Sheet metal job shops bend brackets, channels and small boxes on press brakes. They need a straight upper tool, a press brake punch, in short segments that can be butted end to end to suit each bend. One operator lifts, mounts and changes the segments by hand, many times a week. The punch must not fall when the clamp is loosened.

The machine has European-style holders. Each takes a tang 13 mm thick and 30 mm high, squeezed by a clamp plate at about 5 kN. The holder has square edges and a flat underside reaching 13 mm behind the tang. The clamp plate, on the operator's side, has a safety lip. The lip needs a space 8.5 mm high and 3.5 mm deep, with its ceiling 17 mm below the tang's top. Punches at other stations on the same beam are 105 mm from holder to tip.

This is mid-priced trade tooling: accuracy is worth paying for, extras are not. The maker is a small toolmaking shop. It cannot pay for dedicated forming dies and works on single segments, not full-length bars.

| Item | Target or limit |
|---|---|
| Yearly volume | 1,000 |
| Segment length | 100 ± 0.05 mm |
| Holder underside to tip | 105 ± 0.02 mm |
| Bend line | 7 ± 0.02 mm behind the tang's rear face |
| Work | 90-degree air bends in 1 to 3 mm mild steel, over 88-degree V dies |
| Rated load, equal to the holder's | 100 t/m (981 N/mm), at least 1.5 against yield |
| Narrowest channel, 2 mm sheet | 15 mm wide inside, both flanges 12 mm |
| Mass | 2.5 kg at most |
| Working edge | No visible flat after 100,000 bends in 2 mm sheet; can be reground |
| Environment | Dry workshop, wiped with oil |

---

**What the bend asks of the tool**

The rating gives 981 N/mm × 100 mm = 98.1 kN on one segment, pushing up at the tip. The holder fixes the tang, and the tang fixes the bend line 7 mm behind its rear face. Three questions remain: where the load enters the holder, how much steel can be cut away for a standing flange, and how the edge survives. I measure heights from the tip, and distances to front (operator) and rear from the bend line.

**Carrying 98 kN past an offset tang**

1. *The load goes into a shoulder, not the top of the tang.* The tang's middle is 13.5 mm in front of the bend line. Pressing on its top would make a moment of 98.1 kN × 13.5 mm = 1,324 N·m. The clamp's 5 kN, even over the full 30 mm of tang, resists only 150 N·m. A 13 mm shoulder behind the tang lies almost centrally over the bend line.

2. *The shoulder bears on 9.5 mm.* A 2.5 mm undercut at the root and a 1 mm chamfer at the outer edge take the rest. The pressure is 98,100 / (9.5 × 100) = 103 N/mm². The middle of this strip is 0.25 mm from the bend line, so the moment falls to about 25 N·m.

3. *The undercut is in the shoulder, not in the tang.* A grinding wheel cannot finish a sharp inside corner, and any steel left there would hold the punch off a square-edged holder. A recess 0.3 mm deep lets both wheels run out and leaves the tang's back flat over its clamped height.

4. *The body is a 26 mm plate, flush with the tang's front.* That is 13 mm of tang plus 13 mm of shoulder. The front of tang and body is then one plane to grind. The alternative is a 40 mm body centred on the bend line, which bends less under load. It adds roughly 14 × 82 × 100 mm of steel, or 0.9 kg, and takes the punch to about 3.0 kg, over the limit. It also puts more steel where a standing flange must pass.

**Letting a standing flange past**

5. *The rear face has a concave relief.* When the second bend of the 15 mm channel closes to 88 degrees, the edge of the first flange is 15 sin 44° − 12 cos 44° = 1.8 mm behind the bend line, some 18 to 19 mm above the tip. A flat rear face, 6 mm behind the line, would foul it by about 4 mm. The relief has a 25 mm radius and is 7 mm deep. At that height its surface is just in front of the bend line, so the flange clears by about 2 mm.

6. *The relief stops at 7 mm because of the neck.* The neck is 9.3 mm at its thinnest, between the relief and the foot of the front slope. The neck's highest stress is a little further up, about 16 mm above the tip on the relief. There the section is 11.5 mm thick and its middle is 5.3 mm in front of the load:
   - bending: 981 × 5.3 / (11.5² / 6) = 236 N/mm²
   - compression: about 82 N/mm²
   - together: about 320 N/mm², which the curve of the relief raises to an estimated 380 N/mm².

   A relief 10 mm deep, with the same radius and lower edge, would thin this section to about 9.5 mm and bring the plain sum to about 500 N/mm². That is only 1.3 against the yield of the steel chosen below.

**A tip that bends cleanly and stays sharp**

7. *The tip is 88 degrees, symmetric about the bend line.* It matches the die and lets the sheet go 2 degrees past square, to allow for springback.

8. *The nose radius is 0.8 mm.* Air bending forms an inside radius of roughly 0.16 × the die opening, so about 1.3 mm for 1 mm sheet in an 8 mm die. A 0.8 mm nose stays below that and does not set the radius. A 3 mm nose would set it on thin sheet. A 0.25 mm nose concentrates the load and tends to crease the sheet.

9. *The front flank stands proud of a long slope.* The flank ends 6.5 mm from the bend line in an upright step 1.6 mm high. The slope then runs up to the front face at 42 degrees from the upright, meeting it 23 mm above the tip. The sheet lies at 44 degrees, so it clears the slope by at least 1.1 mm, and the wide slope needs no fine grinding.

**Tough body, hard edge**

10. *Alloy steel 42CrMo4, quenched and tempered to about 30 HRC, with an induction-hardened tip.* The core yields at about 650 N/mm² or more. If the rounded nose alone carried the rating, it would see 981 / (2 × 0.8 × cos 44°) = 850 N/mm², too much for the core. The tip is therefore hardened to about 56 HRC, some 3 mm deep before grinding. At 3 mm up, the section is 6.5 mm wide and the stress is down to about 150 N/mm², which the core carries. A tool steel hardened right through would also hold its edge, but it would put brittle steel in the neck and tang.

**Hanging on when the clamp is loose**

11. *A groove runs along the tang's front, 8.5 mm high and 3.5 mm deep, open at both ends.* Its upper wall is 17 mm below the tang's top and hangs on the clamp's lip. The punch can slide sideways but cannot drop. The groove carries only the weight, 21 N. Chamfers of 0.5 mm at its mouth and 1 mm on the tang's top edges ease it into place.

**Making 1,000 a year**

Forging or drawing dies do not pay at this number. Each segment is cut from a flat-bar blank of about 30 × 140 mm. More than a third of the steel becomes chips, which is accepted.

- Saw the blank from pre-hardened bar. The 26 × 135 mm section leaves a few millimetres to clean up.
- First set-up: mill the front, ends, groove, front flank and front chamfers. The groove is wider than an 8 mm cutter.
- Second set-up: turn over and mill the rear, tang, shoulder, undercut, relief, rear flank and rear chamfers. The relief is open to a 20 mm ball mill.
- Third set-up: tilt the piece in soft jaws and mill the slope flat.
- Leave 0.2 to 0.3 mm on faces to be ground, and a blunt land at the tip so that it does not crack in the quench.
- Induction harden the tip and temper at 180 °C, before any grinding, so that distortion is ground out.
- Grind the front, tang back, shoulder and ends, then the tip with a dressed wheel, measured from the shoulder and tang back. Segments made singly then still line up.
- Inspect, demagnetise and oil.

Nothing is bought in except the bar.

**Mounting on the brake**

1. Lower the ram, lock off the drive and loosen the clamp.
2. Slide the tang in from the end, with the groove on the lip.
3. Butt the segments together.
4. With hands clear, unlock the drive and press lightly on the die to seat the shoulders.
5. Lock off the drive again and tighten the clamp.

**Check against the brief**

| Target | Verdict |
|---|---|
| 1,000 a year, no forming dies, single segments | Met by the route |
| Length 100 ± 0.05 mm | Met as drawn; measure each piece |
| Height 105 ± 0.02 mm | Met as drawn; measure each piece |
| Bend line 7 ± 0.02 mm | Met as drawn; measure each piece |
| Tang, lip and square-edged holder | Met at nominal size: 13 × 30 mm tang, 8.5 × 3.5 mm groove, undercut root. The general tolerance lets the groove shrink to 8.3 × 3.4 mm, too small for the lip, and its upper wall sit 0.2 mm too low. Before release, the drawing must hold the depth to at least 3.5 mm, the upper wall to at most 17 mm below the tang's top and the lower wall to at least 25.5 mm below it |
| Does not fall when loosened | Met as long as the loosened clamp keeps its lip in the groove; its travel is not given and must be checked on the holder |
| 90-degree bends, 1 to 3 mm sheet | To be tested with trial bends |
| 981 N/mm with 1.5 against yield | To be tested; the estimated 380 N/mm² in the neck gives 1.7 |
| 15 mm channel, 12 mm flanges | Met: about 2 mm clear |
| Mass 2.5 kg at most | Met: 2.1 kg |
| 100,000 bends without a flat | To be tested |
| Can be reground | Met for about 1 mm of height, which the hard skin and the 1.6 mm step allow; the tool then misses 105 mm, so every punch on that beam must be reground to match, or the die under the short ones shimmed up by the loss |
| Dry workshop, wiped with oil | Met only while kept oiled: the steel is bare |
| Mid-priced | Not costed; bar, machining, hardening and grinding have to be priced first |

The weak spot is the neck, the price of the relief. At full rating the tip is estimated to move 0.18 mm rearward. Bending 3 mm sheet in a 24 mm die takes about 209 N/mm, so in that work the movement is nearer 0.04 mm. The control must limit force by the length actually bending, because a short workpiece at full machine force would overload the tip and neck.

design.py (build123d, millimetres) builds the pieces and their assembly, and ends with product, the parts list, where each made piece names the folder of its shop programs. Its other words: bodies: what moves as one, the first standing still; order: each copy with the way it comes from, and how far; stands: false if it is held, hung or bolted down; mounted: what a wall, door or bench holds; part_of: the larger machine; yearly: how many are made in a year; spec: the ratings, loads, sizes and flows of such a product; tolerances: datums, sizes and fits that matter, by piece.

FILE: design.py
from math import radians, sin, sqrt, tan

from build123d import *


# The tip lies on the y axis; the operator stands on the -x side, the front.
LENGTH = 100
HEIGHT = 105  # tip to shoulder

# Euro punch tang: 13 x 30, flush with the front, its rear face 7 in front of the bend line
TANG_W = 13
TANG_H = 30
BEND_OFFSET = 7
SHOULDER_W = 13
CHAMFER = 1

# Undercut in the shoulder at the tang's root, where both grinding wheels run out
UNDERCUT_W = 2.5
UNDERCUT_DEPTH = 0.3

# Safety groove for the lip of the Euro clamp
GROOVE_DROP = 17  # tang top to the wall that the punch hangs by
GROOVE_H = 8.5
GROOVE_DEPTH = 3.5
GROOVE_CHAMFER = 0.5

# Tip, for an 88 degree V die
TIP_ANGLE = 88
TIP_R = 0.8
FLANK_W = 6.5  # bend line to the step that ends the front flank
SLOPE_TOP = 23
SLOPE_ANGLE = 42  # from the upright
HARD_DEPTH = 3  # induction-hardened skin of the tip before grinding

# Relief that clears a flange already bent
RELIEF_R = 25
RELIEF_DEPTH = 7
LAND = 0.5  # between rear flank and relief

RATED_N_PER_MM = 981  # 100 t/m

TOP = HEIGHT + TANG_H
TANG_REAR = -BEND_OFFSET
FRONT = TANG_REAR - TANG_W
REAR = TANG_REAR + SHOULDER_W
GROOVE_TOP = TOP - GROOVE_DROP
GROOVE_BOTTOM = GROOVE_TOP - GROOVE_H
GROOVE_FLOOR = FRONT + GROOVE_DEPTH
HALF_TIP = radians(TIP_ANGLE / 2)
APEX = TIP_R - TIP_R / sin(HALF_TIP)  # where the flanks would meet
FRONT_FLANK_TOP = APEX + FLANK_W / tan(HALF_TIP)
REAR_FLANK_TOP = APEX + REAR / tan(HALF_TIP)
SLOPE_FOOT = SLOPE_TOP + (FRONT + FLANK_W) / tan(radians(SLOPE_ANGLE))
RELIEF_X = REAR - RELIEF_DEPTH + RELIEF_R
RELIEF_Z = REAR_FLANK_TOP + LAND + sqrt(RELIEF_R**2 - (RELIEF_R - RELIEF_DEPTH) ** 2)


def long_edges(part, *corners):
    """The edges that run the punch's length through these (x, z) corners of its section."""
    return [part.edges().sort_by_distance((x, 0, z))[0] for x, z in corners]


def make_punch():
    with BuildPart() as punch:
        with BuildSketch(Plane.XZ):
            Polygon(
                (0, APEX), (REAR, REAR_FLANK_TOP),  # rear flank
                (REAR, HEIGHT), (TANG_REAR, HEIGHT),  # shoulder
                (TANG_REAR, TOP), (FRONT, TOP),  # tang
                (FRONT, GROOVE_TOP), (GROOVE_FLOOR, GROOVE_TOP),  # safety groove
                (GROOVE_FLOOR, GROOVE_BOTTOM), (FRONT, GROOVE_BOTTOM),
                (FRONT, SLOPE_TOP), (-FLANK_W, SLOPE_FOOT),  # front slope
                (-FLANK_W, FRONT_FLANK_TOP),  # step down to the front flank
                align=None,
            )
            with Locations((RELIEF_X, RELIEF_Z)):
                Circle(RELIEF_R, mode=Mode.SUBTRACT)
            with Locations((TANG_REAR, HEIGHT)):
                Rectangle(UNDERCUT_W, UNDERCUT_DEPTH, align=(Align.MIN, Align.MAX), mode=Mode.SUBTRACT)
        extrude(amount=LENGTH / 2, both=True)
        fillet(long_edges(punch, (0, APEX)), TIP_R)
        chamfer(long_edges(punch, (FRONT, TOP), (TANG_REAR, TOP), (REAR, HEIGHT)), CHAMFER)
        chamfer(long_edges(punch, (FRONT, GROOVE_TOP), (FRONT, GROOVE_BOTTOM)), GROOVE_CHAMFER)
    return punch.part


if __name__ == "__main__":
    assembly = Compound(children=[
        Location() * make_punch(),  # Punch-1
    ])

product = {
    "name": "Press brake punch, European style, 88 degrees, 100 mm segment",
    "yearly": 1000,
    "part_of": "press brake",
    # bar quenched and tempered to about 30 HRC; bright milled and ground faces, oiled
    "pieces": {"Punch": {"folder": "punch", "material": "alloy steel 42CrMo4", "finish": "steel"}},
    "bodies": {"punch": ["Punch-1"]},
    "order": [{"put": ["Punch-1"]}],
    "stands": False,
    "mounted": ["Punch-1"],  # clamped by its tang to the ram, which gives the stroke
    "spec": {
        "size": [REAR - FRONT, LENGTH, TOP],
        "grams": 2100,
        "mates": [["Punch-1", "Euro punch"]],
        # the rating is spread along the whole tip and borne by the shoulder; here it acts at one point
        "loads": [{"on": "Punch-1", "newtons": RATED_N_PER_MM * LENGTH, "way": [0, 0, 1], "at": [0, 0, 0]}],
    },
    "tolerances": {
        "Punch": {
            "general": "ISO 2768-mK",
            "datums": [[0, 0, HEIGHT], [TANG_REAR, 0, GROOVE_TOP], [TANG_REAR, -LENGTH / 2, HEIGHT / 2]],
            "features": [
                {"at": [0, 0, HEIGHT], "place": 0.005, "ra": 0.8},  # shoulder
                {"at": [TANG_REAR, 0, GROOVE_TOP], "place": 0.005, "ra": 0.8},  # tang's rear face
                {"at": [FRONT, 0, TOP - GROOVE_DROP / 2], "place": 0.01, "ra": 0.8},  # clamping face above the groove
                {"at": [FRONT, 0, HEIGHT], "place": 0.01, "ra": 0.8},  # and below it
                # nose: its radius and its centre within 0.01 each, so the working height within 0.02
                {"at": [0, 0, 0], "size": [-0.02, 0.02], "position": 0.02, "ra": 0.4},
                {"at": [-FLANK_W / 2, 0, (APEX + FRONT_FLANK_TOP) / 2], "place": 0.01, "ra": 0.4},  # front flank
                {"at": [REAR / 2, 0, (APEX + REAR_FLANK_TOP) / 2], "place": 0.01, "ra": 0.4},  # rear flank
                {"at": [TANG_REAR, LENGTH / 2, HEIGHT / 2], "place": 0.05, "ra": 0.8},  # end that butts the next segment
            ],
        },
    },
}
